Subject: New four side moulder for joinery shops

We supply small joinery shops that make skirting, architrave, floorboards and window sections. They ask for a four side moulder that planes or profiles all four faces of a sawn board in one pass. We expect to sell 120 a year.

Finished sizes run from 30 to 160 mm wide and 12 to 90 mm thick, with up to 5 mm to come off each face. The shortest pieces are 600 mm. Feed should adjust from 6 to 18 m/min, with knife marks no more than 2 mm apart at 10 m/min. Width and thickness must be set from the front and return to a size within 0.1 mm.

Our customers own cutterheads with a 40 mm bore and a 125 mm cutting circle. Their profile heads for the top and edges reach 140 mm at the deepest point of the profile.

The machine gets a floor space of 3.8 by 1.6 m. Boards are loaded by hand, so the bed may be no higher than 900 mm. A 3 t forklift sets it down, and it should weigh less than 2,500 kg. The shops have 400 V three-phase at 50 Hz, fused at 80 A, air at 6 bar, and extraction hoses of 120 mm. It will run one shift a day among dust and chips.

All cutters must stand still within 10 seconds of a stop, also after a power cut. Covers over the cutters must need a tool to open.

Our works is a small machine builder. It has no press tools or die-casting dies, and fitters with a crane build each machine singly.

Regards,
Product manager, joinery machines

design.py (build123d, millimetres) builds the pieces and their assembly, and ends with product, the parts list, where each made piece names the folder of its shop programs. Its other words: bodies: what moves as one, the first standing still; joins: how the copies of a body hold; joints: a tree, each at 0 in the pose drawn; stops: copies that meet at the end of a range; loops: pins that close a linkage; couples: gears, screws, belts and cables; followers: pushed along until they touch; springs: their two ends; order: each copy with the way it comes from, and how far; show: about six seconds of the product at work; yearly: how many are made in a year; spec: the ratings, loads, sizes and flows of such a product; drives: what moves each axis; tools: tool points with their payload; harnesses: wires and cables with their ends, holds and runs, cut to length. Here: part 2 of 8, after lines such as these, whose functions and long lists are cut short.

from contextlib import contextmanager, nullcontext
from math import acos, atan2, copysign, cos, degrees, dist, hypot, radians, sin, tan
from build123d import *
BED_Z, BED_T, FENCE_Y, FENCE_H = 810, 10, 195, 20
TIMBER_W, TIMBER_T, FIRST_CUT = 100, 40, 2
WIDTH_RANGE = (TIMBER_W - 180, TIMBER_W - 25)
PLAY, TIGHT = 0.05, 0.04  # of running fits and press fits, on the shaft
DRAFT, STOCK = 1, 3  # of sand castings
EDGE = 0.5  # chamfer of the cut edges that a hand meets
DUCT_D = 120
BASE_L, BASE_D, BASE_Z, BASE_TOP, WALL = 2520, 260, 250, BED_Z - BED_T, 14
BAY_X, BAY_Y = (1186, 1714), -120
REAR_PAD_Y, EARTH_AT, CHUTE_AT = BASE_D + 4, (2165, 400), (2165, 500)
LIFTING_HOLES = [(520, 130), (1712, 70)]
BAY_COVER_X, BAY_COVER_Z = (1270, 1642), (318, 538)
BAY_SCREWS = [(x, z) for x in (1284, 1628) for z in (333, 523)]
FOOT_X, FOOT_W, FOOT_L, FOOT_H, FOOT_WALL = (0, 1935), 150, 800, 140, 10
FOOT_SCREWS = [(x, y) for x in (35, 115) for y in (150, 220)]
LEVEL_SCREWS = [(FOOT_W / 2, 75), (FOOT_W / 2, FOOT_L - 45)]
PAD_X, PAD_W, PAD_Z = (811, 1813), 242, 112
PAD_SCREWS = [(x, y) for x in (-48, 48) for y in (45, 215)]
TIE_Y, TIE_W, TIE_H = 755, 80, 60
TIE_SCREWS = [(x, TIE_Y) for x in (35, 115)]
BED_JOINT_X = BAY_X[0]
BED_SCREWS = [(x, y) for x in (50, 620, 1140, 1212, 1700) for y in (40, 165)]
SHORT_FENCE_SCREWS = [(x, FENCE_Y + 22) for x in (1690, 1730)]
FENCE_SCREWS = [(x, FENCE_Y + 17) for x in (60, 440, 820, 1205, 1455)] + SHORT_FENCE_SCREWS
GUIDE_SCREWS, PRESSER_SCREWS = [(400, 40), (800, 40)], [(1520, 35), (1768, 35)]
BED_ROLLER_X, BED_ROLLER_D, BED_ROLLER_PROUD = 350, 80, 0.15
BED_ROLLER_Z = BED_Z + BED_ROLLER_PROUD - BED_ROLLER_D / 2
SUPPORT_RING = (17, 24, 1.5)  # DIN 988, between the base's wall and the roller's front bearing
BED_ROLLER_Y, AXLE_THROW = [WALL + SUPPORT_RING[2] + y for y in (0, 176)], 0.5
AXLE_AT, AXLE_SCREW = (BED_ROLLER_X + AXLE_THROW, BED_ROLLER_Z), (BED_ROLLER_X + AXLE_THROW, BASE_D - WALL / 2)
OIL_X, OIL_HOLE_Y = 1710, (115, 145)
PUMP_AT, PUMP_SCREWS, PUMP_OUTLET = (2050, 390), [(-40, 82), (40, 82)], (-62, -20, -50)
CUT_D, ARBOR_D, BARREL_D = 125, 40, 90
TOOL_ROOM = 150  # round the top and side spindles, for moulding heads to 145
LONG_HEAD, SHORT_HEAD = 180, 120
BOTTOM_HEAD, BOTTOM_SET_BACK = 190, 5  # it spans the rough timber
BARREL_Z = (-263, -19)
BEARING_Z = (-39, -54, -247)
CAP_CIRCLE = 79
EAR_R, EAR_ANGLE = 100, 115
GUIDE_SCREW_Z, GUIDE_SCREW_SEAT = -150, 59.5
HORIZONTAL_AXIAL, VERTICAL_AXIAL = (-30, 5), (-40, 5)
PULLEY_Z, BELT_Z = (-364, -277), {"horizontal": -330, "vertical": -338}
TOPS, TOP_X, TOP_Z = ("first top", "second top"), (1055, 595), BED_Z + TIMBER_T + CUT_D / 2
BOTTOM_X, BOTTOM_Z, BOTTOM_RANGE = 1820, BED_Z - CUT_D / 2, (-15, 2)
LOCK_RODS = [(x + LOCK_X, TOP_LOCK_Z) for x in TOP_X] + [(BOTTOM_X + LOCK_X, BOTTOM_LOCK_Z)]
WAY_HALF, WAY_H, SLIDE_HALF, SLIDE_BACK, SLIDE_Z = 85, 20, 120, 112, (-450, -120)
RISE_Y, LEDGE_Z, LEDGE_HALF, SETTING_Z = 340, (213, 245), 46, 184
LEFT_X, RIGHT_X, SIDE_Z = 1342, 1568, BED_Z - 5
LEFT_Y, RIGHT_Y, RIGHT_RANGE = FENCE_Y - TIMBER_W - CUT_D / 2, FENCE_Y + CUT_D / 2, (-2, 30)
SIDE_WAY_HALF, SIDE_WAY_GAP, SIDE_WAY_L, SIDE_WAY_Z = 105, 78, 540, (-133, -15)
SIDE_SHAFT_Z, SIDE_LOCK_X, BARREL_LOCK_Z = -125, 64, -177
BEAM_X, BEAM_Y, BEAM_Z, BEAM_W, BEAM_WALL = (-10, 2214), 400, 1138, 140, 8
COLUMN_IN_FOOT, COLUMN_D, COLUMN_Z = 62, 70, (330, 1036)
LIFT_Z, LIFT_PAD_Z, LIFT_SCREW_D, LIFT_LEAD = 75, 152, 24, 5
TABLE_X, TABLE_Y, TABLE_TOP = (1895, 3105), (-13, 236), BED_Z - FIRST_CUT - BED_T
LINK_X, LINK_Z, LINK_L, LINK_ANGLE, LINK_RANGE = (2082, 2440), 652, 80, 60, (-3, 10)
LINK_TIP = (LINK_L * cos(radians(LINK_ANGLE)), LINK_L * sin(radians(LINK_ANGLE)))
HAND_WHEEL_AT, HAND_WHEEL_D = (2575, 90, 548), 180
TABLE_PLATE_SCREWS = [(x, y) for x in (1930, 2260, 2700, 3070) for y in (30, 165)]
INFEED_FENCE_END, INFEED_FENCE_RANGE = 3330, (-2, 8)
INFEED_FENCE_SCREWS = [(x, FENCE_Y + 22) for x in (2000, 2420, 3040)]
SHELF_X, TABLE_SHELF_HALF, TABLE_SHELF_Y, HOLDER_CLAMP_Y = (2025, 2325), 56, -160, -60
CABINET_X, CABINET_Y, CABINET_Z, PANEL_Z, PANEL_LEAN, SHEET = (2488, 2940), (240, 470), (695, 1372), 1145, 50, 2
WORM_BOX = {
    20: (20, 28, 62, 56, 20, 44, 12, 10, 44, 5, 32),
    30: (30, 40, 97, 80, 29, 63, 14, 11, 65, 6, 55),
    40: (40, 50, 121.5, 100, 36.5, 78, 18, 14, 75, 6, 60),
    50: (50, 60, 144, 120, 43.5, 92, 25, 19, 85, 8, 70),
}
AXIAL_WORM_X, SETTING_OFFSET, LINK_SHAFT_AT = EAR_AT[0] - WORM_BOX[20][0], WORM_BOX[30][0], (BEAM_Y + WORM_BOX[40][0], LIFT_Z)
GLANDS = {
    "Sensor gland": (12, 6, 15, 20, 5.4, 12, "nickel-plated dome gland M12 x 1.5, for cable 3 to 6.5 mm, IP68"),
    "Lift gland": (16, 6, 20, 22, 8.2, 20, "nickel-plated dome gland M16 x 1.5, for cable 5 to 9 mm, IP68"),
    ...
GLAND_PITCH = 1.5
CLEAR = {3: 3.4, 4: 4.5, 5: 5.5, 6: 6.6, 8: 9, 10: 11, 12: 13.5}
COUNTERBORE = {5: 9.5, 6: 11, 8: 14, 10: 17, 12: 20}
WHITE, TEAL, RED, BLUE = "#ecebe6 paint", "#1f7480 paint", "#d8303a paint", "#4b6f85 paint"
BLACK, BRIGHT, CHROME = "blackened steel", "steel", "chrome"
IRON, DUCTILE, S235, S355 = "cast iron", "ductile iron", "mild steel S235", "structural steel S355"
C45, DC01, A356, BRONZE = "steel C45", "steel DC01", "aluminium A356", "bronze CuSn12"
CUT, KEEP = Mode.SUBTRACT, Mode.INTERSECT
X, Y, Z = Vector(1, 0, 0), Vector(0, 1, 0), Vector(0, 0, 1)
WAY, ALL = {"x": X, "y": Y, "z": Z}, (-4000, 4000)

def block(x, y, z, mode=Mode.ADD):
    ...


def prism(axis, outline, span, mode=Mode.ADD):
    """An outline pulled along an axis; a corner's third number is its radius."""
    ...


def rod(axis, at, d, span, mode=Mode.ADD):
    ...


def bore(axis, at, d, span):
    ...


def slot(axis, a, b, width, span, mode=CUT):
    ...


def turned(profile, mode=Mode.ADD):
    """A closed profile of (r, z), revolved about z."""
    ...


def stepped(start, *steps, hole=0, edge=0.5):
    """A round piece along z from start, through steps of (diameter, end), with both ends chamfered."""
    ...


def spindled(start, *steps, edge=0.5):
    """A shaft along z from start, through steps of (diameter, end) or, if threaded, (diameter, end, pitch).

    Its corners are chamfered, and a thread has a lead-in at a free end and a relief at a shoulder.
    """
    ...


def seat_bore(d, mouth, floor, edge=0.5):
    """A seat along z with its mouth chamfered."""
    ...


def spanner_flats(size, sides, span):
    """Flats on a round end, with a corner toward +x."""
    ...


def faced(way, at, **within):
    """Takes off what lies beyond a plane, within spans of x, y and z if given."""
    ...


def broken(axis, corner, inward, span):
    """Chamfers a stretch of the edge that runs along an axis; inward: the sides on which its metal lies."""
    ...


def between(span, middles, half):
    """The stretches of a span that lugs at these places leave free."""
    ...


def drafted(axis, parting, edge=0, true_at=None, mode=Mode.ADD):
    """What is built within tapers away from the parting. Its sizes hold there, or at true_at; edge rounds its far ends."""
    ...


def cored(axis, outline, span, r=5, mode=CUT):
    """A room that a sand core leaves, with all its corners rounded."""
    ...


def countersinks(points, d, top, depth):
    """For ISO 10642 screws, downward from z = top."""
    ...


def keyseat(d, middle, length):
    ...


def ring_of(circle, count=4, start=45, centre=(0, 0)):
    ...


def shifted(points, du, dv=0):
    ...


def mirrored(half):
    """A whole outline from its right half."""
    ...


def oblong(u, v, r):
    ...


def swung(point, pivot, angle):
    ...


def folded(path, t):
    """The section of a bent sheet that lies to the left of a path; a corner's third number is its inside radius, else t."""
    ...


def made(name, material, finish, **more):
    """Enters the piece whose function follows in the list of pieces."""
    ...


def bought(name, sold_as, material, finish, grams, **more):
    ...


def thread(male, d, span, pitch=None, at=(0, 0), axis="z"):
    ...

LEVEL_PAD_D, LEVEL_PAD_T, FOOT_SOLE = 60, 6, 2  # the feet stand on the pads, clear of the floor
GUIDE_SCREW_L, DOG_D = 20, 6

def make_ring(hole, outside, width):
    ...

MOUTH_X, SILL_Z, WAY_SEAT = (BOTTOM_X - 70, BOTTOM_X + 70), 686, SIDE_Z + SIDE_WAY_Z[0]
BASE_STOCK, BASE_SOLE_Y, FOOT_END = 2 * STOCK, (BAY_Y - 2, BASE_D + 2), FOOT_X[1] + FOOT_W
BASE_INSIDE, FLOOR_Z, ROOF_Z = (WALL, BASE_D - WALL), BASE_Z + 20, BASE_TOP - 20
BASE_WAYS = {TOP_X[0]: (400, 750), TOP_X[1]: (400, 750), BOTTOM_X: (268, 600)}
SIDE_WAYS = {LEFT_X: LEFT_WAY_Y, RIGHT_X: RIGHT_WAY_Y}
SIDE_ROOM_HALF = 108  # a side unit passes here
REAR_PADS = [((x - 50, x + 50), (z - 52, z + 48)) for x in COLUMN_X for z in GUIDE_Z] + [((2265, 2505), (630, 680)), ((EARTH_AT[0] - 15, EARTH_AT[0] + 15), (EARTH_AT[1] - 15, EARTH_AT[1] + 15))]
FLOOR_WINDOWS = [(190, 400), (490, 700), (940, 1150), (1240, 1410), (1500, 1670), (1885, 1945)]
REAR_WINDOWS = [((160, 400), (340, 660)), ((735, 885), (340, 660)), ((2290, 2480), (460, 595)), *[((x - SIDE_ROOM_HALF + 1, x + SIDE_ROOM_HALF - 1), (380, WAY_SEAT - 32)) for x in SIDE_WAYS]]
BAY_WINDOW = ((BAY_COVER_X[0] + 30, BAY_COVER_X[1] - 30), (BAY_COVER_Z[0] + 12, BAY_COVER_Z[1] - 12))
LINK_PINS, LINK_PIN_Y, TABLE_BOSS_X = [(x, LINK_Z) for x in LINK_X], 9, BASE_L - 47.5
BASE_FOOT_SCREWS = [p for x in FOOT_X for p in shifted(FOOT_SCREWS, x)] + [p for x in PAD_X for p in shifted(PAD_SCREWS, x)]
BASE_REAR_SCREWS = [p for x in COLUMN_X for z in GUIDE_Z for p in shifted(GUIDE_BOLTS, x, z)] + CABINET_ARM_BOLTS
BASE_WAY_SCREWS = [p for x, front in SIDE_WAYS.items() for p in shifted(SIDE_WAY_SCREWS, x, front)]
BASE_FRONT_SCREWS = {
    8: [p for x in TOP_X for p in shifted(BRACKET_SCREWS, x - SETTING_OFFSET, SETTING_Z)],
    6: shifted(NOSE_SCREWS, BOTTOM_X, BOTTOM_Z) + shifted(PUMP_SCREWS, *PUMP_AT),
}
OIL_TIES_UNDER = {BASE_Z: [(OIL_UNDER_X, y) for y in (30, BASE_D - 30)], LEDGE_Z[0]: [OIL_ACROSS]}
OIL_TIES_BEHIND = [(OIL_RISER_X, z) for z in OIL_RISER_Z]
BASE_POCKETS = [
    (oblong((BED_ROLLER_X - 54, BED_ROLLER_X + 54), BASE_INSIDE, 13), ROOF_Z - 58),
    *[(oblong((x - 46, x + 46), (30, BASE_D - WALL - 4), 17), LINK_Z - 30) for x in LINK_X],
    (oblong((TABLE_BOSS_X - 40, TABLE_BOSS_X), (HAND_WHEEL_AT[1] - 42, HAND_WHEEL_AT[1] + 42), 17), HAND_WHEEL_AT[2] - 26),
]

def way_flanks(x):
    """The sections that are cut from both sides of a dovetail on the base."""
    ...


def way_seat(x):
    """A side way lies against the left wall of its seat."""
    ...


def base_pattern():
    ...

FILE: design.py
def base_casting():
    """Its rooms lie between cross ribs, with windows below and behind"""
    rear, over, bay = (BASE_D - WALL - 6, BASE_D), BASE_TOP + 30, (BAY_Y + WALL, BASE_D - WALL)
    left, right, shelf = LEFT_X - SIDE_WAY_HALF - WALL, RIGHT_X + SIDE_WAY_HALF + WALL, WAY_SEAT - 30
    with BuildPart() as casting:
        add(base_pattern())
        with BuildPart(mode=CUT):  # under the outfeed bed
            for room in ((WALL, 440), (452, 900), (912, BAY_X[0])):
                cored("y", oblong(room, (FLOOR_Z, ROOF_Z), 10), BASE_INSIDE, mode=Mode.ADD)
            prism("x", oblong((60, 200), (360, 690), 40), (400, 950))
        with BuildPart(mode=CUT):  # under the side ways
            cored("y", [(BAY_X[0] + WALL, FLOOR_Z), (LEFT_X + SIDE_ROOM_HALF, FLOOR_Z), (LEFT_X + SIDE_ROOM_HALF, shelf), (left, shelf), (left, ROOF_Z), (BAY_X[0] + WALL, ROOF_Z)], bay, mode=Mode.ADD)
            cored("y", oblong((RIGHT_X - SIDE_ROOM_HALF, BAY_X[1] - WALL), (FLOOR_Z, shelf), 10), bay, mode=Mode.ADD)
            cored("y", [(1640, 606), (1696, 606), (MOUTH_X[0] - WALL, 640), (MOUTH_X[0] - WALL, ROOF_Z), (right, ROOF_Z), (right, shelf - 2), (1640, shelf - 2)], (WALL, BASE_D - WALL - 8), mode=Mode.ADD)
        with BuildPart(mode=CUT):  # their seats
            for x in SIDE_WAYS:
                prism("y", oblong((x - SIDE_WAY_HALF + 4, x + SIDE_WAY_HALF - 3), (WAY_SEAT + 4, over), 4), (BAY_Y, BASE_D))
                prism("y", oblong((x - SIDE_WAY_GAP - 2, x + SIDE_WAY_GAP + 2), (WAY_SEAT - 12, over), 4), (BAY_Y, BASE_D))
                block((x - SIDE_WAY_GAP - 2, x + SIDE_WAY_GAP + 2), (BAY_Y + WALL, BASE_D), (shelf - 10, WAY_SEAT))
        with BuildPart(mode=CUT):  # the bottom head's chamber and chute, and the room under them
            prism("y", [(MOUTH_X[0], over), (MOUTH_X[0], BOTTOM_Z - 80, 50), (MOUTH_X[1], BOTTOM_Z - 80, 50), (MOUTH_X[1], over)], (0, BASE_D))
            cored("y", [(MOUTH_X[0], over), (MOUTH_X[0], 600), (2040, 425), (2240, 425), (2240, 596), (MOUTH_X[1], 596), (MOUTH_X[1], over)], BASE_INSIDE, mode=Mode.ADD)
            rod("y", CHUTE_AT, DUCT_D - 18, (rear[0], BASE_D + 55))
            cored("y", [(BAY_X[1], FLOOR_Z), (FOOT_END - WALL, FLOOR_Z), (FOOT_END - WALL, 355), (2236, 386), (2236, 411), (2036, 411), (BAY_X[1], 602)], BASE_INSIDE, mode=Mode.ADD)
        with BuildPart(mode=CUT):  # the room of the table's links, with their bosses
            cored("y", [(MOUTH_X[1] + WALL, SILL_Z + 40), (MOUTH_X[1] + WALL, 610), (2254, 610), (2254, 390), (BASE_L - WALL, 437), (BASE_L - WALL, 653, 80), (BASE_L + 42, SILL_Z), (BASE_L + 42, SILL_Z + 40)],
                  (WALL, BASE_D - WALL - 1), mode=Mode.ADD)
            bore("y", LINK_PINS, 50, (0, 30 + STOCK))
            bore("y", LINK_PINS, 50, (BASE_D - WALL - 4 - STOCK, BASE_D))
            bore("x", HAND_WHEEL_AT[1:], 44, (TABLE_BOSS_X - STOCK, BASE_L))
        with BuildPart(mode=CUT):
            for window in FLOOR_WINDOWS:
                prism("z", oblong(window, (50, 210), 25), (BASE_Z - 20, FLOOR_Z))
            for window in REAR_WINDOWS:
                prism("y", oblong(*window, 12), rear)
            prism("y", oblong(*BAY_WINDOW, 20), (BAY_Y, BAY_Y + WALL + 6))
    return casting.part


@made("Base", IRON, WHITE, threads=[thread(False, 12, (BASE_D - WALL, BASE_D + WAY_H), at=p, axis="y") for p in LOCK_RODS])
def make_base():
    with BuildPart() as base:
        add(base_casting())
        block((0, ALL[1]), ALL, (LEDGE_Z[0], BASE_TOP), KEEP)
        faced(-Z, BASE_Z, y=BASE_SOLE_Y)
        with BuildPart(mode=CUT):  # pads, pockets and seats
            for x, z in REAR_PADS:
                block(x, (REAR_PAD_Y, REAR_PAD_Y + 10), z)
            for outline, floor in BASE_POCKETS:
                prism("z", outline, (floor, BASE_TOP))
            for x in SIDE_WAYS:
                prism("y", way_seat(x), (BAY_Y, BASE_D))

        for x, span in BASE_WAYS.items():
            with BuildPart(mode=CUT):  # a dovetail, and the ledge of its screw
                block((x - SLIDE_HALF, x + SLIDE_HALF), (BASE_D + WAY_H, BASE_D + WAY_H + 10), span)
                for section in way_flanks(x):
                    prism("z", section, span)
                rod("z", (x, RISE_Y), 80, (LEDGE_Z[1], BASE_Z + 10))
                rod("z", (x, RISE_Y), 20, LEDGE_Z)
                rod("z", (x, RISE_Y), 55, (LEDGE_Z[0], LEDGE_Z[0] + 3))  # worm box 030
                rod("z", ring_of(65, 2, 0, (x, RISE_Y)), CLEAR[6], LEDGE_Z)

        with BuildPart(mode=CUT):  # bores of the locks, the bed roller's axle, the link pins and the table screw
            rod("y", LOCK_RODS, 12.2, (0, WALL))
            rod("y", LOCK_RODS, 12, (BASE_D - WALL, BASE_D + WAY_H))  # left-hand thread
            rod("y", (LEFT_X, SIDE_Z + BARREL_LOCK_Z), 32, (BAY_Y, BAY_Y + WALL + 6))
            rod("y", AXLE_AT, 16, (4, WALL))
            rod("y", AXLE_AT, 24, (BASE_D - WALL, BASE_D))
            rod("z", AXLE_SCREW, 6, (BED_ROLLER_Z, BASE_TOP))
            rod("y", LINK_PINS, 20, (LINK_PIN_Y, REAR_PAD_Y))
            rod("y", LINK_PINS[0], CLEAR[12], (0, LINK_PIN_Y))
            rod("x", HAND_WHEEL_AT[1:], 16, (TABLE_BOSS_X, BASE_L))
            rod("x", HAND_WHEEL_AT[1:], 32, (BASE_L, BASE_L + 10))

        with BuildPart(mode=CUT):  # tapped holes
            rod("z", BED_SCREWS + FENCE_SCREWS, 8, (ROOF_Z - 4, BASE_TOP))
            rod("z", BASE_WAY_SCREWS, 8, (WAY_SEAT - 22, WAY_SEAT))
            rod("z", LIFTING_HOLES, 16, (ROOF_Z, BASE_TOP))
            rod("z", BASE_FOOT_SCREWS, 12, (BASE_Z, FLOOR_Z))
            rod("y", BASE_REAR_SCREWS, 10, (REAR_PAD_Y - 24, REAR_PAD_Y))
            rod("y", EARTH_AT, 8, (REAR_PAD_Y - 24, REAR_PAD_Y))
            rod("y", BAY_SCREWS, 6, (BAY_Y, BAY_Y + WALL))
            rod("y", OIL_TIES_BEHIND, 6, (BASE_D - 10, BASE_D))
            for z, points in OIL_TIES_UNDER.items():
                rod("z", points, 6, (z, z + 10))
            for d, points in BASE_FRONT_SCREWS.items():
                rod("y", points, d, (0, min(3 * d, 20)))

        # the rims of the outfeed end, the top and the sole
        for y, inward, end in ((0, 1, BAY_X[0]), (BASE_D, -1, FOOT_END)):
            broken("z", (0, y), (1, inward), (BASE_Z, BASE_TOP))
            broken("x", (y, BASE_TOP), (inward, -1), (0, end))
        for z, inward in ((BASE_Z, 1), (BASE_TOP, -1)):
            broken("y", (0, z), (1, inward), (0, BASE_D))
        for y, span in ((0, (0, BAY_X[0])), (BAY_Y, BAY_X), (0, (BAY_X[1], FOOT_END))):
            broken("x", (y, BASE_Z), (1, 1), span)
        for span in between((0, FOOT_END + BASE_STOCK), BASE_WAYS, LEDGE_HALF):
            broken("x", (BASE_D, BASE_Z), (-1, 1), span)
    return base.part


FOOT_ROOF, FOOT_BOX_SEAT, LIFT_AT = BASE_Z - 22, LIFT_Z + WORM_BOX[40][4], (COLUMN_IN_FOOT, BEAM_Y)
FOOT_CEILING, THRUST_ROOF, TIE_SEAT_Y = FOOT_H - 16, LIFT_PAD_Z - 17, TIE_Y - TIE_W / 2 - 10
BELL_FLANGE_D, BELL_FLANGE_T, BELL_L, BELL_SCREW_SEAT, BELL_BOLTS = 144, 10, 50, 34, [(-62, 0), (62, 0)]


def foot_pattern(driven):
    low, deck, top = -STOCK - 2, FOOT_H + STOCK + 2, BASE_Z + STOCK + 2
    with BuildPart() as pattern:
        with drafted("x", FOOT_W / 2, 2.5):
            prism("x", [(0, low), (FOOT_L, low), (FOOT_L, deck), (BASE_D, deck, 8), (BASE_D, top), (0, top)], (0, FOOT_W + STOCK * driven))
        with drafted("x", FOOT_W / 2):
            block((LIFT_AT[0] - 40, LIFT_AT[0] + 40), (BEAM_Y - 40, BEAM_Y + 40), (FOOT_H, LIFT_PAD_Z + STOCK + 1))  # pad of the lift screw
        if not driven:
            with drafted("x", FOOT_W / 2):
                prism("y", [(FOOT_W - 5, BASE_Z - 40), (FOOT_W, BASE_Z - 40), (FOOT_W, BASE_Z - 7, 26), (FOOT_W + 30, BASE_Z - 5), (FOOT_W + 30, top), (FOOT_W - 5, top)], (3, BASE_D - 3))
    return pattern.part


def foot_casting(driven):
    with BuildPart() as casting:
        add(foot_pattern(driven))
        cored("x", [(124, -30), (FOOT_L - 104, -30), (FOOT_L - 104, FOOT_CEILING), (BASE_D - WALL, FOOT_CEILING), (BASE_D - WALL, FOOT_ROOF - 2), (124, FOOT_ROOF - 2)], (FOOT_WALL, FOOT_W - FOOT_WALL), 3)
        rod("z", LIFT_AT, 94, (FOOT_BOX_SEAT - STOCK, FOOT_H))
        prism("y", oblong((13, FOOT_W - 13), (155, 226), 4), (0, 48), CUT)  # lifting pocket
        prism("y", oblong((FOOT_WALL + 4, FOOT_W - FOOT_WALL - 4), (132, FOOT_ROOF - 10), 6), (62, 130), CUT)
        for span in ((0, 110), (FOOT_L - 90, FOOT_L)):
            prism("y", shifted(mirrored([(42, 20, 4), (42, 116, 41)]), FOOT_W / 2), span, CUT)  # levelling pockets
    return casting.part


def foot(driven):
    with BuildPart() as piece:
        add(foot_casting(driven))
        faced(-Z, FOOT_SOLE)
        faced(Z, BASE_Z)
        faced(Z, LIFT_PAD_Z, y=(BASE_D + 20, FOOT_L))
        faced(Z, FOOT_H, y=(TIE_SEAT_Y, FOOT_L))
        bore("z", LEVEL_SCREWS, 16, (0, 20))
        bore("z", LEVEL_SCREWS, LEVEL_PAD_D + 2, (0, LEVEL_PAD_T + 1))
        bore("z", FOOT_SCREWS, CLEAR[12], (FOOT_ROOF, BASE_Z))
        bore("z", FOOT_SCREWS, 24, (FOOT_ROOF - 2, FOOT_ROOF))
        bore("z", TIE_SCREWS, 10, (FOOT_H - 24, FOOT_H))
        bore("z", LIFT_AT, 96, (0, FOOT_BOX_SEAT))
        bore("z", LIFT_AT, 60, (0, THRUST_ROOF))  # worm box 040, and the lower thrust bearing
        bore("z", LIFT_AT, 25, (0, LIFT_PAD_Z))
        bore("z", ring_of(75, centre=LIFT_AT), CLEAR[6], (0, LIFT_PAD_Z))
        bore("x", LINK_SHAFT_AT, 34, (0 if driven else FOOT_W / 2, FOOT_W + STOCK))
        if driven:
            faced(X, FOOT_W)
            bore("x", shifted(BELL_BOLTS, *LINK_SHAFT_AT), 8, (FOOT_W - FOOT_WALL, FOOT_W))
    return piece.part


@made("Outfeed foot", IRON, TEAL)
def make_outfeed_foot():
    return foot(False)


@made("Infeed foot", IRON, TEAL)
def make_infeed_foot():
    return foot(True)


PAD_L, PAD_SHAFT = BASE_D - 4, (BOTTOM_X - SETTING_OFFSET - PAD_X[1], SETTING_Z)


def fork_pad_casting():
    with BuildPart() as casting:
        with drafted("z", PAD_Z):
            prism("y", mirrored([(PAD_W / 2, PAD_Z), (PAD_W / 2, 190), (65, BASE_Z + STOCK)]), (-STOCK - 2, PAD_L))
        fillet([line for line in casting.edges() if line.center().Z > PAD_Z + 1], 3)
        with BuildPart(mode=CUT) as room:
            with drafted("z", PAD_Z):
                prism("y", mirrored([(PAD_W / 2 - 12, PAD_Z), (PAD_W / 2 - 12, 185), (68, FOOT_ROOF - 2)]), (WALL - 2, PAD_L - WALL))
            fillet([line for line in room.edges() if line.center().Z > PAD_Z + 1], 5)
    return casting.part


@made("Fork pad", IRON, TEAL)
def make_fork_pad():
    with BuildPart() as pad:
        add(fork_pad_casting())
        faced(Z, BASE_Z)
        faced(-Y, 0)
        bore("z", PAD_SCREWS, CLEAR[12], (FOOT_ROOF, BASE_Z))
        bore("z", PAD_SCREWS, 24, (FOOT_ROOF - 2, FOOT_ROOF))
    return pad.part


@made("Counter pad", IRON, TEAL)
def make_counter_pad():
    """The fork pad that also bears the bottom spindle's setting shaft."""
    with BuildPart() as pad:
        add(make_fork_pad())
        bore("y", PAD_SHAFT, 20, (0, PAD_L / 2))
        bore("y", PAD_SHAFT, 22, (PAD_L / 2, PAD_L))
        bore("y", (PAD_SHAFT[0] - 30, SETTING_Z), 6, (0, 8))
    return pad.part


TIE_L, TIE_WALL, TIE_CAP_T, TIE_HOLE_X = FOOT_END + 125, 4, 6, [x + dx for x in FOOT_X for dx, _ in TIE_SCREWS]
LOOM_Y, OUTLET_Y = 10, -17  # the loom's way along the tube, and the row of glands on it
# What each gland on the tube serves, from the infeed end on
TUBE_OUTLETS = {
    "lift": ("Lift gland", 2090), "bottom": ("Motor gland", 1560), "right": ("Motor gland", 1400), "left": ("Motor gland", 1130),
    "first top door": ("Sensor gland", 925), "first top": ("Top motor gland", 795), "second top door": ("Sensor gland", 465), "second top": ("Top motor gland", 335),
    "upper limit": ("Sensor gland", 260), "lower limit": ("Sensor gland", 200),
}


@made("Rear tube", S235, TEAL, threads=[thread(False, GLANDS[name][0], (TIE_H, TIE_H - TIE_WALL), GLAND_PITCH, (x, OUTLET_Y)) for name, x in TUBE_OUTLETS.values()])
def make_rear_tube():
    """Ties the feet and carries the motor cables."""
    holes, top = [(x, 0) for x in TIE_HOLE_X], (TIE_H - TIE_WALL, TIE_H)
    with BuildPart() as tube:
        prism("x", oblong((-TIE_W / 2, TIE_W / 2), (0, TIE_H), 2 * TIE_WALL), (0, TIE_L))
        prism("x", oblong((TIE_WALL - TIE_W / 2, TIE_W / 2 - TIE_WALL), (TIE_WALL, top[0]), TIE_WALL), (0, TIE_L), CUT)
        bore("z", holes, CLEAR[10], (0, TIE_WALL))
        bore("z", holes, 18, top)
        for name, x in TUBE_OUTLETS.values():
            bore("z", (x, OUTLET_Y), GLANDS[name][0], top)
    return tube.part


@made("Rear tube cap", S235, TEAL, threads=[thread(False, GLANDS["Conduit gland"][0], (0, TIE_CAP_T), GLAND_PITCH, (LOOM_Y, TIE_H / 2), "x")])
def make_rear_tube_cap():
    """Takes the conduit from the cabinet"""
    with BuildPart() as cap:
        prism("x", oblong((-TIE_W / 2 - 6, TIE_W / 2 + 6), (-6, TIE_H + 6), 6), (0, TIE_CAP_T))
        bore("x", (LOOM_Y, TIE_H / 2), GLANDS["Conduit gland"][0], (0, TIE_CAP_T))
    return cap.part


@made("Bay cover", DC01, WHITE)
def make_bay_cover():
    with BuildPart() as cover:
        prism("y", oblong(BAY_COVER_X, BAY_COVER_Z, 4), (-SHEET, 0))
        bore("y", BAY_SCREWS, CLEAR[6], (-SHEET, 0))
    return cover.part


@made("Name plate", "aluminium 5052-H32", "aluminium")
def make_name_plate():
    with BuildPart() as plate:
        prism("y", oblong((-67, 67), (-35, 35), 3), (-1, 0))
    return plate.part


def bed_holes(x0, x1, tapped):
    countersinks([p for p in BED_SCREWS if x0 < p[0] < x1], 8, 0, BED_T)
    bore("z", [p for p in FENCE_SCREWS if x0 < p[0] < x1], CLEAR[8], (-BED_T, 0))
    bore("z", [(x, row) for x, y in tapped for row in (8, y, y + 60)], 8, (-BED_T, 0))  # a guide's screws for wide, middle and narrow timber


ROLLER_RELIEF = oblong((BED_ROLLER_X - 30, BED_ROLLER_X + 30), (6, FENCE_Y + 8), 9), -4
LIP_X, LIP_T = BOTTOM_X - 26, 2


@made("Outfeed bed plate", C45, CHROME)
def make_outfeed_bed_plate():
    with BuildPart() as plate:
        block((0, BED_JOINT_X), (0, BASE_D), (-BED_T, 0))
        chamfer(plate.edges().filter_by(Plane.XY), EDGE)
        prism("z", oblong((BED_ROLLER_X - 19, BED_ROLLER_X + 19), (WALL, FENCE_Y - 1), 2), (-BED_T, 0), CUT)
        prism("z", ROLLER_RELIEF[0], (-BED_T, ROLLER_RELIEF[1]), CUT)
        bed_holes(0, BED_JOINT_X, GUIDE_SCREWS)
        bore("z", AXLE_SCREW, CLEAR[6], (-BED_T, 0))  # for the key of the axle's set screw
    return plate.part


@made("Centre bed plate", C45, CHROME)
def make_centre_bed_plate():
    with BuildPart() as plate:
        prism("y", [(BED_JOINT_X, -BED_T), (LIP_X - (BED_T - LIP_T) / tan(radians(30)), -BED_T), (LIP_X, -LIP_T), (LIP_X, 0), (BED_JOINT_X, 0)], (0, BASE_D))
        slot("z", (LEFT_X, -TOOL_ROOM), (LEFT_X, LEFT_Y + WIDTH_RANGE[1]), TOOL_ROOM, (-BED_T, 0))
        slot("z", (RIGHT_X, RIGHT_Y), (RIGHT_X, RIGHT_Y + TOOL_ROOM), TOOL_ROOM, (-BED_T, 0))
        bed_holes(BED_JOINT_X, BOTTOM_X, PRESSER_SCREWS)

        # the waxing oil enters at the rear edge, runs in a groove over the base and wells up under the timber
        bore("y", (OIL_X, -BED_T / 2), 5, (BASE_D - 16, BASE_D))
        slot("z", (OIL_X, OIL_HOLE_Y[0]), (OIL_X, BASE_D - 14), 4, (-BED_T, -BED_T / 2))
        bore("z", (OIL_X, BASE_D - 16), 7, (-BED_T, -2))
        bore("z", [(OIL_X, y) for y in OIL_HOLE_Y], 3, (-BED_T, 0))
    return plate.part


FENCE_T = 30
MAIN_FENCE = [(0, 0), (RIGHT_X - 46, 0), (RIGHT_X - 46, 3), (RIGHT_X - 73, FENCE_T), (0, FENCE_T)]
FENCE_NOTCHES = [shifted(mirrored([(20, 7), (48, FENCE_H)]), x) for x in TOP_X]  # a top head dips here on thin timber


@made("Main fence", C45, "#e8e8e6 paint")
def make_main_fence():
    """Its face is y = 0."""
    holes = shifted([p for p in FENCE_SCREWS if p[0] < RIGHT_X], 0, -FENCE_Y)
    with BuildPart() as bar:
        prism("z", MAIN_FENCE, (0, FENCE_H))
        bore("z", holes, CLEAR[8], (0, FENCE_H))
        bore("z", holes, COUNTERBORE[8], (FENCE_H - 9, FENCE_H))
        for notch in FENCE_NOTCHES:
            prism("y", notch, (0, FENCE_T), CUT)
    return bar.part


@made("Short fence", C45, BRIGHT)
def make_short_fence():
    """It is set in line with the infeed fence; its slanted slots keep its tip clear of the right head."""
    tip, end = RIGHT_X + 49, LIP_X - 12
    with BuildPart() as bar:
        prism("z", [(tip, FIRST_CUT), (end - 20, FIRST_CUT), (end, FIRST_CUT + 3), (end, 36), (tip + 57, 36), (tip + 45, 24, 10), (tip + 19, 24), (tip, FIRST_CUT + 3)], (0, FENCE_H))
        for x, y in shifted(SHORT_FENCE_SCREWS, 0, -FENCE_Y):
            ends = [(x - move, y - move) for move in INFEED_FENCE_RANGE]
            slot("z", *ends, 8 + 2 * PLAY, (0, FENCE_H))
            slot("z", *ends, COUNTERBORE[8], (FENCE_H - 9, FENCE_H))
    return bar.part


GUIDE_T, GUIDE_EDGE, GUIDE_SLOT_Y, GUIDE_SEAT = 8, FENCE_Y - TIMBER_W, (18, 79), 3.5


def guide_slots(screws, span):
    for x, _ in screws:
        ends = [(x, y) for y in span]
        slot("z", *ends, CLEAR[8], (0, GUIDE_T))
        slot("z", *ends, 16, (GUIDE_SEAT, GUIDE_T))


@made("Outfeed guide", C45, BLACK)
def make_outfeed_guide():
    """A flat guide on the timber's left, low enough to pass under the shoes. It comes off for timber over 170 wide."""
    x0, x1 = 355, 1225
    with BuildPart() as guide:
        prism("z", [(x0, 4, 5), (x1, 4, 5), (x1, GUIDE_EDGE - 8), (x1 - 30, GUIDE_EDGE), (x0, GUIDE_EDGE, 5)], (0, GUIDE_T))
        guide_slots(GUIDE_SCREWS, GUIDE_SLOT_Y)
    return guide.part


PRESSER_EDGE, PRESSER_SLOT_Y, PRESSER_LAP = GUIDE_EDGE - 10, (13, 74), 4
PRESSER_PIVOT, PRESSER_TOE, PRESSER_TOE_W, PRESSER_SWING, PRESSER_SPRING = (1740, 73), (1600, 69), 8, 5, (1640, 23)
PRESSER_TONGUE = ((PRESSER_SPRING[0] - 3, PRESSER_SPRING[0] + 3), (PRESSER_SPRING[1], PRESSER_SPRING[1] + 22))  # guides the spring
PRESSER_RELIEFS = [oblong((1712, 1753), (59, 100), 7), oblong((LIP_X - 2, 1920), (-100, 110), 7)]  # over the shoe's eye and over the bottom head


@made("Side presser", C45, BLACK)
def make_side_presser():
    """Carries the sprung shoe, and bridges what the timber leaves bare of the bottom head."""
    (x, y), (toe, rest), half, span = PRESSER_SPRING, PRESSER_TOE, PRESSER_TOE_W / 2, (0, GUIDE_T)
    floor, end = swung(PRESSER_TOE, PRESSER_PIVOT, PRESSER_SWING)[1] - half, TABLE_X[0] + 3
    with BuildPart() as plate:
        prism("z", [(1485, 4, 5), (MOUTH_X[0], 4, 5), (MOUTH_X[0], -62, 10), (end, -62, 10), (end, PRESSER_EDGE - 8), (end - 30, PRESSER_EDGE), (1485, PRESSER_EDGE, 5)], span)
        prism("z", [(toe - 8, floor, 2), (1728, floor, 2), (1728, GUIDE_EDGE), (toe + 6, GUIDE_EDGE), (toe + 6, rest + half), (toe - 8, rest + half, 2)], span, CUT)  # the shoe's toe stops on both sides
        block((x - 7, x + 7), (y, floor), span, CUT)
        block(*PRESSER_TONGUE, (PRESSER_LAP, GUIDE_T))
        for outline in PRESSER_RELIEFS:
            prism("z", outline, (0, PRESSER_LAP), CUT)
        bore("z", PRESSER_PIVOT, 5, span)
        guide_slots(PRESSER_SCREWS, PRESSER_SLOT_Y)
    return plate.part


PRESSER_EYE_X, PRESSER_EYE_T = 1724, PRESSER_LAP - 0.1


@made("Presser shoe", C45, BLACK)
def make_presser_shoe():
    """Holds the rough edge to the short fence, and gives 9 mm"""
    (x, y), (toe, rest), seat, span = PRESSER_PIVOT, PRESSER_TOE, PRESSER_SPRING[0], (0, GUIDE_T)
    with BuildPart() as shoe:
        prism("z", [(toe + 12, y - 10), (x, y - 10), (x, y + 10), (toe + 36, GUIDE_EDGE, 60), (toe + 12, GUIDE_EDGE, 8)], span)
        prism("z", [(toe + 12, y - 10), (toe + 30, y - 10), (toe + 12, rest - PRESSER_TOE_W / 2)], span, CUT)
        rod("z", PRESSER_PIVOT, 20, span)
        slot("z", PRESSER_TOE, (toe + 20, rest), PRESSER_TOE_W, span, Mode.ADD)
        block((seat - 7, seat + 7), (0, PRESSER_SPRING[1] + CHIPBREAKER_SPRING[-1]), span, CUT)
        faced(Z, PRESSER_EYE_T, x=(PRESSER_EYE_X, ALL[1]))
        bore("z", PRESSER_PIVOT, 5.1, span)
    return shoe.part


@made("Bed roller", C45, CHROME)
def make_bed_roller():
    front, back = BED_ROLLER_Y
    with BuildPart() as roller:
        stepped(front, (BED_ROLLER_D, back), hole=36, edge=1)
        seat_bore(41.98, front, front + 12)  # N7 for the bearings 6004
        seat_bore(41.98, back, back - 12)
    return roller.part


@made("Roller axle", C45, BRIGHT)
def make_roller_axle():
    """Its journals are eccentric: a spanner on its flats sets the roller proud of the bed"""
    front, back = BED_ROLLER_Y
    with BuildPart() as axle:
        spindled(front + 1, (19.99, front + 14), (19.8, back - 14), (19.99, back + 1))  # g6: the bearings' inner rings stand still, and slide on
        with Locations((AXLE_THROW, 0)):
            add(axle_end(5, 16 - PLAY, front + 1))
            add(axle_end(back, 24 - PLAY, BASE_D + 16, 19))
    return axle.part


@bought("Support ring", "support ring DIN 988 17 x 24 x 1.5", "spring steel", BRIGHT, 3)
def make_support_ring():
    return make_ring(*SUPPORT_RING)


def axle_end(start, d, end, spanner=0):
    with BuildPart(mode=Mode.PRIVATE) as journal:
        turned([(0, start), *([(d / 2, start), (d / 2, end - 1), (d / 2 - 1, end)] if spanner else [(d / 2 - 1, start), (d / 2, start + 1), (d / 2, end)]), (0, end)])
        if spanner:
            spanner_flats(spanner, 2, (end - 12, end))
    return journal.part


@made("Base pin", C45, BRIGHT)
def make_base_pin():
    """The pivot of a table link"""
    with BuildPart() as pin:
        spindled(0, (20 - PLAY, BASE_D - WALL - 4 - LINK_PIN_Y), (20 + TIGHT, BASE_D - LINK_PIN_Y))
        bore("z", (0, 0), 12, (0, 22))
    return pin.part


@bought("Oil pump", "hand oil pump 0.5 L, pull lever, outlet 4 mm", "aluminium", "aluminium", 1400)
def make_oil_pump():
    with BuildPart() as pump:
        prism("z", [(-50, 0), (-50, -66, 12), (50, -66, 12), (50, 0)], (-62, 70))
        prism("z", [(-52, 0), (-52, -68, 12), (52, -68, 12), (52, 0)], (-18, -12))
        block((-50, 50), (-5, 0), (70, 92))  # wall flange
        rod("z", (-18, -36), 34, (70, 86))  # filler cap
        slot("y", (8, -25), (8, 52), 16, (-70, -62))  # sight glass
        rod("x", PUMP_OUTLET[1:], 10, (PUMP_OUTLET[0], -50))
        bore("x", PUMP_OUTLET[1:], 4.1, (PUMP_OUTLET[0], -48))
        bore("y", PUMP_SCREWS, CLEAR[6], (-5, 0))
    return pump.part


@bought("Oil pump lever", "hand oil pump 0.5 L, pull lever, outlet 4 mm", "steel", BLACK, 400)
def make_oil_pump_lever():
    """With the pump's foot"""
    with BuildPart() as lever:
        prism("z", [(-46, -2), (-46, -64, 12), (46, -64, 12), (46, -2)], (-78, -62))
        prism("y", folded([(40, -76), (72, -76, 10), (96, 10)], 6), (-58, -44))
        with Locations(Location((96, -51, 25), (0, 14, 0))):
            Cylinder(10, 50)
    return lever.part


# ---------------------------------------------------------------- Infeed table

LINK_ARM = LINK_Z - HAND_WHEEL_AT[2]
TABLE_NUT_RANGE = [-LINK_ARM * tan(radians(a)) for a in reversed(LINK_RANGE)]
TABLE_COLLAR_X = (LINK_X[1] + TABLE_NUT_RANGE[0] - 27, LINK_X[1] + TABLE_NUT_RANGE[1] + 15)
TABLE_PINS = [(x + LINK_TIP[0], LINK_Z + LINK_TIP[1]) for x in LINK_X]
TABLE_LEAD, TABLE_DECK, TABLE_RIB_Z, TABLE_EYES = 4, 18, 740, [(x, 90) for x in (2210, 2770)]
LINK_FOOT_Y, LINK_HEAD_Y, FORK_GAP = (30, BASE_D - WALL - 4), (42, 198), 46
HOLDER_HOLES, NARROW_HOLDER_HOLES = ([(x, HOLDER_CLAMP_Y + y) for x in SHELF_X for y in rows] for rows in ((-80, -40, 0, 35), (75,)))


def infeed_table_casting():
    (x0, x1), (y0, y1), top = TABLE_X, TABLE_Y, TABLE_TOP
    with BuildPart() as casting:
        with drafted("z", top):
            block((x0 - STOCK - 2, x1), TABLE_Y, (top - TABLE_DECK, top + STOCK + 2))
            prism("y", [(x0 - STOCK - 2, top), (x0 - STOCK - 2, 676), (2560, 676), (x1, TABLE_RIB_Z), (x1, top)], (y0, -1))  # apron
            block((x0 - STOCK - 2, x1), (y1 - 13, y1), (TABLE_RIB_Z, top))
            for x in (2300, 2650, 2890, x1 - 13):
                block((x, x + 13), TABLE_Y, (TABLE_RIB_Z, top))  # cross ribs
        for x, z in TABLE_PINS:
            for span in ((15, LINK_HEAD_Y[0] + STOCK + 2), (LINK_HEAD_Y[1] - STOCK - 2, y1)):
                with drafted("z", top):
                    prism("y", shifted(mirrored([(21, z - 21, 18), (30, top)]), x), span)  # lugs
        for x in SHELF_X:
            with drafted("z", top):
                prism("z", shifted(mirrored([(TABLE_SHELF_HALF, TABLE_SHELF_Y, 4), (TABLE_SHELF_HALF, y0 + 5)]), x), (top - 24, top + BED_T + STOCK + 2))
    return casting.part


def link_room(x):
    return oblong((x - 42, x + 42), LINK_HEAD_Y, 11)


@made("Infeed table", IRON, WHITE)
def make_infeed_table():
    top, under = TABLE_TOP, TABLE_TOP - TABLE_DECK
    with BuildPart() as table:
        add(infeed_table_casting())
        faced(-X, TABLE_X[0])
        faced(Z, top + BED_T)
        faced(Z, top, y=(TABLE_Y[0] - 0.5, ALL[1]))
        for x, _ in TABLE_PINS:
            prism("z", link_room(x), (LINK_Z, under - 5), CUT)
        bore("y", TABLE_PINS, 20, (10, TABLE_Y[1]))
        bore("z", HOLDER_HOLES, 10, (top - 24, top + BED_T))
        bore("z", NARROW_HOLDER_HOLES, CLEAR[10], (under, top))
        bore("z", TABLE_PLATE_SCREWS + INFEED_FENCE_SCREWS, 8, (under, top))
        bore("z", TABLE_EYES, 12, (under, top))

        # the rims of the deck and the shelves
        broken("y", (TABLE_X[1], top), (-1, -1), TABLE_Y)
        broken("x", (TABLE_Y[1], top), (-1, -1), TABLE_X)
        for span in between(TABLE_X, SHELF_X, TABLE_SHELF_HALF):
            broken("x", (TABLE_Y[0], top), (1, -1), span)
        broken("x", (TABLE_SHELF_Y, top + BED_T), (1, -1), TABLE_X)
        for x in SHELF_X:
            for side in (-1, 1):
                broken("y", (x + side * TABLE_SHELF_HALF, top + BED_T), (-side, -1), (TABLE_SHELF_Y, TABLE_Y[0]))
    return table.part


TABLE_LIP = [(BOTTOM_X + 30, -2), (BOTTOM_X + 48, -BED_T)]


@made("Table plate", C45, CHROME)
def make_table_plate():
    with BuildPart() as plate:
        prism("y", [*TABLE_LIP, (TABLE_X[1], -BED_T), (TABLE_X[1], 0), (TABLE_LIP[0][0], 0)], TABLE_Y)
        block((BOTTOM_X, TABLE_X[0]), (TABLE_Y[0], WALL + 1), (-BED_T, 0), CUT)
        for z, inward in ((-BED_T, 1), (0, -1)):
            broken("y", (TABLE_X[1], z), (-1, inward), TABLE_Y)
            for y, side in zip(TABLE_Y, (1, -1)):
                broken("x", (y, z), (side, inward), (BOTTOM_X, TABLE_X[1]))
        countersinks(TABLE_PLATE_SCREWS, 8, 0, BED_T)
        bore("z", INFEED_FENCE_SCREWS, CLEAR[8], (-BED_T, 0))
        bore("z", NARROW_HOLDER_HOLES, 10, (-BED_T, 0))
    return plate.part

INFEED_FENCE_LEAD_IN = [(INFEED_FENCE_END - 40, FENCE_Y + FIRST_CUT), (INFEED_FENCE_END, FENCE_Y + FIRST_CUT + 8)]


@made("Infeed fence", C45, BRIGHT)
def make_infeed_fence():
    face = FENCE_Y + FIRST_CUT
    with BuildPart() as bar:
        prism("z", [(BOTTOM_X + 34, face), *INFEED_FENCE_LEAD_IN, (INFEED_FENCE_END, face + 34), (BOTTOM_X + 34, face + 34)], (0, FENCE_H))
        for z, inward in ((0, 1), (FENCE_H, -1)):
            for y, side in ((face, 1), (face + 34, -1)):
                broken("x", (y, z), (side, inward), (BOTTOM_X, INFEED_FENCE_END))
        for x, y in INFEED_FENCE_SCREWS:
            ends = [(x, y - move) for move in INFEED_FENCE_RANGE]
            slot("z", *ends, 8 + 2 * PLAY, (0, FENCE_H))
            slot("z", *ends, COUNTERBORE[8], (FENCE_H - 9, FENCE_H))
    return bar.part


def table_link_casting(lever=False):
    parting = HAND_WHEEL_AT[1]
    with BuildPart() as casting:
        for at, (front, back) in (((0, 0), LINK_FOOT_Y), (LINK_TIP, LINK_HEAD_Y)):
            with drafted("y", parting):
                rod("y", at, 44, (front - STOCK, back + STOCK))
        with drafted("y", parting):
            prism("y", [swung(p, (0, 0), LINK_ANGLE) for p in ((0, -10), (LINK_L, -10), (LINK_L, 10), (0, 10))], (LINK_HEAD_Y[0] + 4, LINK_HEAD_Y[1] - 4))
        if lever:
            with drafted("y", parting):
                block((-17, 17), (parting - 12, parting + 12), (-LINK_ARM, 0))
                block((-17, 17), (parting - 35, parting + 35), (-LINK_ARM - 14 - STOCK, 36 - LINK_ARM))
    return casting.part


def table_link(lever):
    with BuildPart() as link:
        add(table_link_casting(lever))
        block(ALL, (LINK_FOOT_Y[0] + 0.1, LINK_FOOT_Y[1] - 0.1), (-LINK_ARM - 14, ALL[1]), KEEP)
        for span in ((0, LINK_HEAD_Y[0] + 0.1), (LINK_HEAD_Y[1] - 0.1, BASE_D)):
            bore("y", LINK_TIP, 46, span)
        bore("y", [(0, 0), LINK_TIP], 20, (0, BASE_D))
    return link.part


LINK_FLAT = -19


@made("Table link", DUCTILE, WHITE)
def make_table_link():
    """One of the two parallel links that lift the table"""
    with BuildPart() as link:
        add(table_link(False))
        faced(-Z, LINK_FLAT)  # where the gate was
    return link.part


@made("Table lever link", DUCTILE, WHITE)
def make_table_lever_link():
    """Its fork takes the trunnions of the table nut"""
    y = HAND_WHEEL_AT[1]
    with BuildPart() as link:
        add(table_link(True))
        block(ALL, (y - FORK_GAP / 2, y + FORK_GAP / 2), (ALL[0], 22 - LINK_ARM), CUT)
        block((-6, 6), ALL, (ALL[0], 10 - LINK_ARM), CUT)
    return link.part


@made("Table pin", C45, BRIGHT)
def make_table_pin():
    with BuildPart() as pin:
        spindled(16, (20 - PLAY, LINK_HEAD_Y[1]), (20 + TIGHT, TABLE_Y[1] - 2))
    return pin.part


@made("Table nut", BRONZE, "bronze", threads=[thread(False, 16, (-15, 15), TABLE_LEAD)])
def make_table_nut():
    half = FORK_GAP / 2 - 0.2
    with BuildPart() as nut:
        block((-14, 14), (-half, half), (-15, 15))
        rod("y", (0, 0), 12 - 2 * PLAY, (-35, 35))
        bore("z", (0, 0), 16, (-15, 15))  # Tr16x4
    return nut.part


@made("Table screw", C45, BRIGHT, threads=[thread(True, 16, (-130, -59), TABLE_LEAD)])
def make_table_screw():
    """z = 0 at the base's end face."""
    seat = HAND_WHEEL_AT[0] - BASE_L
    with BuildPart() as screw:
        spindled(-130, (16, TABLE_BOSS_X - BASE_L, TABLE_LEAD), (16 - PLAY, PLAY), (26, seat), (16 - PLAY, seat + 33))
        bore("x", (0, seat + 10), 5, (-10, 10))
        bore("x", [(0, x + 6 - BASE_L) for x in TABLE_COLLAR_X], 4, (-10, 10))  # pins of the stop collars
    return screw.part


HAND_WHEEL_RIM_Z, HAND_WHEEL_HUB = 24, 34


def hand_wheel_casting():
    rim = HAND_WHEEL_D / 2 - 9
    with BuildPart() as casting:
        with drafted("z", HAND_WHEEL_RIM_Z):
            rod("z", (0, 0), 36, (-STOCK, HAND_WHEEL_HUB + STOCK))
        for spoke in ring_of(2 * rim - 6, 3, 90):
            with drafted("z", HAND_WHEEL_RIM_Z, 3):
                slot("z", (0, 0), spoke, 14, (HAND_WHEEL_RIM_Z - 4, HAND_WHEEL_RIM_Z + 4), Mode.ADD)
        with Locations((0, 0, HAND_WHEEL_RIM_Z)):
            Torus(rim, 9)
    return casting.part


@made("Hand wheel", IRON, CHROME)
def make_hand_wheel():
    with BuildPart() as wheel:
        add(hand_wheel_casting())
        block(ALL, ALL, (0, HAND_WHEEL_HUB), KEEP)
        bore("z", (0, 0), 16, (0, HAND_WHEEL_HUB))
        bore("x", (0, 10), 5, (-20, 20))
    return wheel.part


HOLDER_H, HOLDER_BACK, HOLDER_SLOT, SIDE_ROLLER_GIVE = 32, -150, (-135, -92), 6
HOLDER_TAP = (-26, HOLDER_H / 2)
PLUNGER_HALF, PLUNGER_Y, PLUNGER_HEEL, PLUNGER_Z = 12, (-50, 11), -33, (20, 28)
PLUNGER_SPRING_Y, PLUNGER_SPRING_Z = (-81, -37), 13
HOLDER_ROOMS = [  # under the holder, for plunger, roller and spring: outline and roof
    (oblong((-PLUNGER_HALF, PLUNGER_HALF), (PLUNGER_Y[0] - SIDE_ROLLER_GIVE, PLUNGER_Y[1]), 6), PLUNGER_Z[1]),
    (oblong((-33, 33), (-32 - SIDE_ROLLER_GIVE, 40), 30), PLUNGER_Z[0]),
    (oblong((-11, 11), (PLUNGER_SPRING_Y[0], PLUNGER_HEEL), 5), PLUNGER_Z[0]),
]


def roller_holder_casting():
    with BuildPart() as casting:
        with drafted("z", 0):
            prism("z", mirrored([(52, HOLDER_BACK - STOCK), (52, -20, 8), (18, 17, 8)]), (-STOCK, HOLDER_H + STOCK))
    return casting.part


@made("Roller holder", IRON, WHITE)
def make_roller_holder():
    """y = 0 at its roller's axle."""
    with BuildPart() as holder:
        add(roller_holder_casting())
        block(ALL, (HOLDER_BACK, ALL[1]), (0, HOLDER_H), KEEP)
        for outline, roof in HOLDER_ROOMS:
            prism("z", outline, (0, roof), CUT)
        slot("z", *[(0, y) for y in HOLDER_SLOT], CLEAR[10], (0, HOLDER_H))
        bore("y", HOLDER_TAP, 8, (HOLDER_BACK, HOLDER_BACK + 16))  # for a draw screw
    return holder.part


@made("Roller plunger", C45, BLACK)
def make_roller_plunger():
    """A spring presses it, with the side roller, against the timber"""
    half = PLUNGER_HALF - PLAY
    with BuildPart() as plunger:
        prism("z", oblong((-half, half), PLUNGER_Y, 6), (PLAY, PLUNGER_Z[1] - PLAY))
        faced(-Z, PLUNGER_Z[0], y=(PLUNGER_HEEL, ALL[1]))
        bore("z", (0, 0), 12, PLUNGER_Z)
        bore("y", (0, PLUNGER_SPRING_Z), 13, PLUNGER_SPRING_Y)
    return plunger.part


PLUNGER_SPRING = (2, 12, 11, 50, PLUNGER_SPRING_Y[1] - PLUNGER_SPRING_Y[0])  # wire, outside, coils, free and fitted length: 85 N


@made("Plunger spring", "spring steel", BLACK)
def make_plunger_spring():
    return coil_spring(*PLUNGER_SPRING)


@made("Side roller", C45, BLACK)
def make_side_roller():
    with BuildPart() as roller:
        stepped(0, (60, 18.8), hole=14, edge=1)
        bore("z", (0, 0), 21, (0, 4))
    return roller.part


@made("Roller stud", C45, BRIGHT)
def make_roller_stud():
    with BuildPart() as stud:
        spindled(0.5, (20, 3.9), (14 - PLAY, 19), (12 + TIGHT, 26.5), edge=0.3)
    return stud.part


# ---------------------------------------------------------------- Spindle cartridges and cutterheads

PULLEY_SEAT_END, BEARING_W, NOSE_PITCH = PULLEY_Z[1] - 60, 15, 1.5
SHOULDER_D, SHOULDER_FILLET = 62, 0.8
CAP_SCREW_RING = ring_of(CAP_CIRCLE, 3, 60)
CHROME_STEEL = "alloy steel 42CrMo4"


def spindle_seats(head):
    """The ground seats of the pulley, the bearings and the tool: diameter, from, to."""
    return [(29.99, PULLEY_SEAT_END + 1, PULLEY_Z[1]), (40.01, BEARING_Z[2] + 0.5, BEARING_Z[2] + 21), (39.9, BEARING_Z[2] + 21, BEARING_Z[1] - 6),
            (40.01, BEARING_Z[1] - 6, BEARING_Z[0] + BEARING_W - 2.5), (ARBOR_D - 0.01, SHOULDER_FILLET, head + 6)]


def spindle_threads(head):
    return [thread(True, 30, (head + 9, head + 32), NOSE_PITCH), thread(True, 40, (BEARING_Z[2] - 3, BEARING_Z[2] - 15), NOSE_PITCH)]


def spindle(head, left_hand=False):
    """A groove round its tip marks a left-hand nose."""
    pulley, rear, waist, front, arbor = [(d, end) for d, _, end in spindle_seats(head)]
    mark = [(24, head + 39), (22, head + 41)] if left_hand else []
    with BuildPart() as shaft:
        spindled(PULLEY_SEAT_END + 1, pulley, (37, BEARING_Z[2] - 15), (40, BEARING_Z[2] + 0.5, NOSE_PITCH), rear, waist, front, (39.4, BEARING_Z[0] + BEARING_W),
                 (48, -10), (SHOULDER_D, 0), arbor, (30, head + 32, NOSE_PITCH), *mark, (24, head + 44))  # tool arbor 40 h6
        fillet([line for line in shaft.edges().filter_by(GeomType.CIRCLE) if abs(line.center().Z) < 0.01 and line.radius < ARBOR_D / 2], SHOULDER_FILLET)
        spanner_flats(19, 2, (head + 34, head + 44))
        keyseat(30, PULLEY_Z[1] - 30, 45)
        bore("z", (0, 0), 10, (PULLEY_SEAT_END, PULLEY_SEAT_END + 26))
    return shaft.part


@made("Long spindle", CHROME_STEEL, BRIGHT, threads=spindle_threads(LONG_HEAD))
def make_long_spindle():
    return spindle(LONG_HEAD)


@made("Short spindle", CHROME_STEEL, BRIGHT, threads=spindle_threads(SHORT_HEAD))
def make_short_spindle():
    return spindle(SHORT_HEAD)


@made("Long left-hand spindle", CHROME_STEEL, BRIGHT, threads=spindle_threads(BOTTOM_HEAD))
def make_long_left_hand_spindle():
    return spindle(BOTTOM_HEAD, left_hand=True)


@made("Short left-hand spindle", CHROME_STEEL, BRIGHT, threads=spindle_threads(SHORT_HEAD))
def make_short_left_hand_spindle():
    return spindle(SHORT_HEAD, left_hand=True)


WAVE_GAP = 3
BARREL_SEATS = [(BARREL_Z[1], BEARING_Z[1]), (BARREL_Z[0], BEARING_Z[2] + BEARING_W + WAVE_GAP)]
BARREL_GROOVES = {180: HORIZONTAL_AXIAL, -EAR_ANGLE: VERTICAL_AXIAL}


@made("Barrel", C45, BRIGHT)
def make_barrel():
    back, front = BARREL_Z
    with BuildPart() as barrel:
        stepped(back, (BARREL_D - PLAY, front), hole=60, edge=1)
        for seat in BARREL_SEATS:
            seat_bore(68, *seat)  # H6 for the bearings 7008; the 6008 floats
        bore("z", CAP_SCREW_RING, 5, (front - 13, front))
        bore("z", CAP_SCREW_RING, 5, (back, back + 13))
        for angle, travel in BARREL_GROOVES.items():  # for the guide screw, whose ends are the stops
            with BuildSketch(Plane.YZ.rotated((0, 0, angle)).offset(BARREL_D / 2 - DOG_D)):
                with Locations((0, GUIDE_SCREW_Z - sum(travel) / 2)):
                    SlotCenterToCenter(travel[1] - travel[0], DOG_D, rotation=90)
            extrude(amount=DOG_D + 1, mode=CUT)
    return barrel.part


@bought("Wave spring", "bearing preload wave spring 67.5 x 58 x 0.5, 3 waves", "spring steel", BLACK, 4, flexible=True)
def make_wave_spring():
    thick, rise = 0.5, WAVE_GAP + 0.2 - 0.5
    with BuildPart() as spring:
        with BuildLine(mode=Mode.PRIVATE) as rims:
            for d in (58, 67.5):
                Spline([(*p, (WAVE_GAP - thick + rise * cos(radians(45 * k))) / 2) for k, p in enumerate(ring_of(d, 24, 0))], periodic=True)
        add(Solid.extrude(Face.make_surface_from_curves(*rims.edges()), Z * thick))
    return spring.part


@made("Front cap", C45, BLACK)
def make_front_cap():
    with BuildPart() as cap:
        spindled(-5, (68 - PLAY, 0), (BARREL_D - 0.2, 8), edge=0.3)
        bore("z", (0, 0), 48.6, (-5, 8))
        bore("z", (0, 0), 58, (-5, -2))
        bore("z", (0, 0), 54, (1, 4))  # labyrinth groove
        bore("z", CAP_SCREW_RING, CLEAR[5], (0, 8))
        bore("z", CAP_SCREW_RING, 9, (3, 8))
    return cap.part


REAR_CAP_R, REAR_CAP_SEAT, REAR_CAP_T = 48, 56, 12
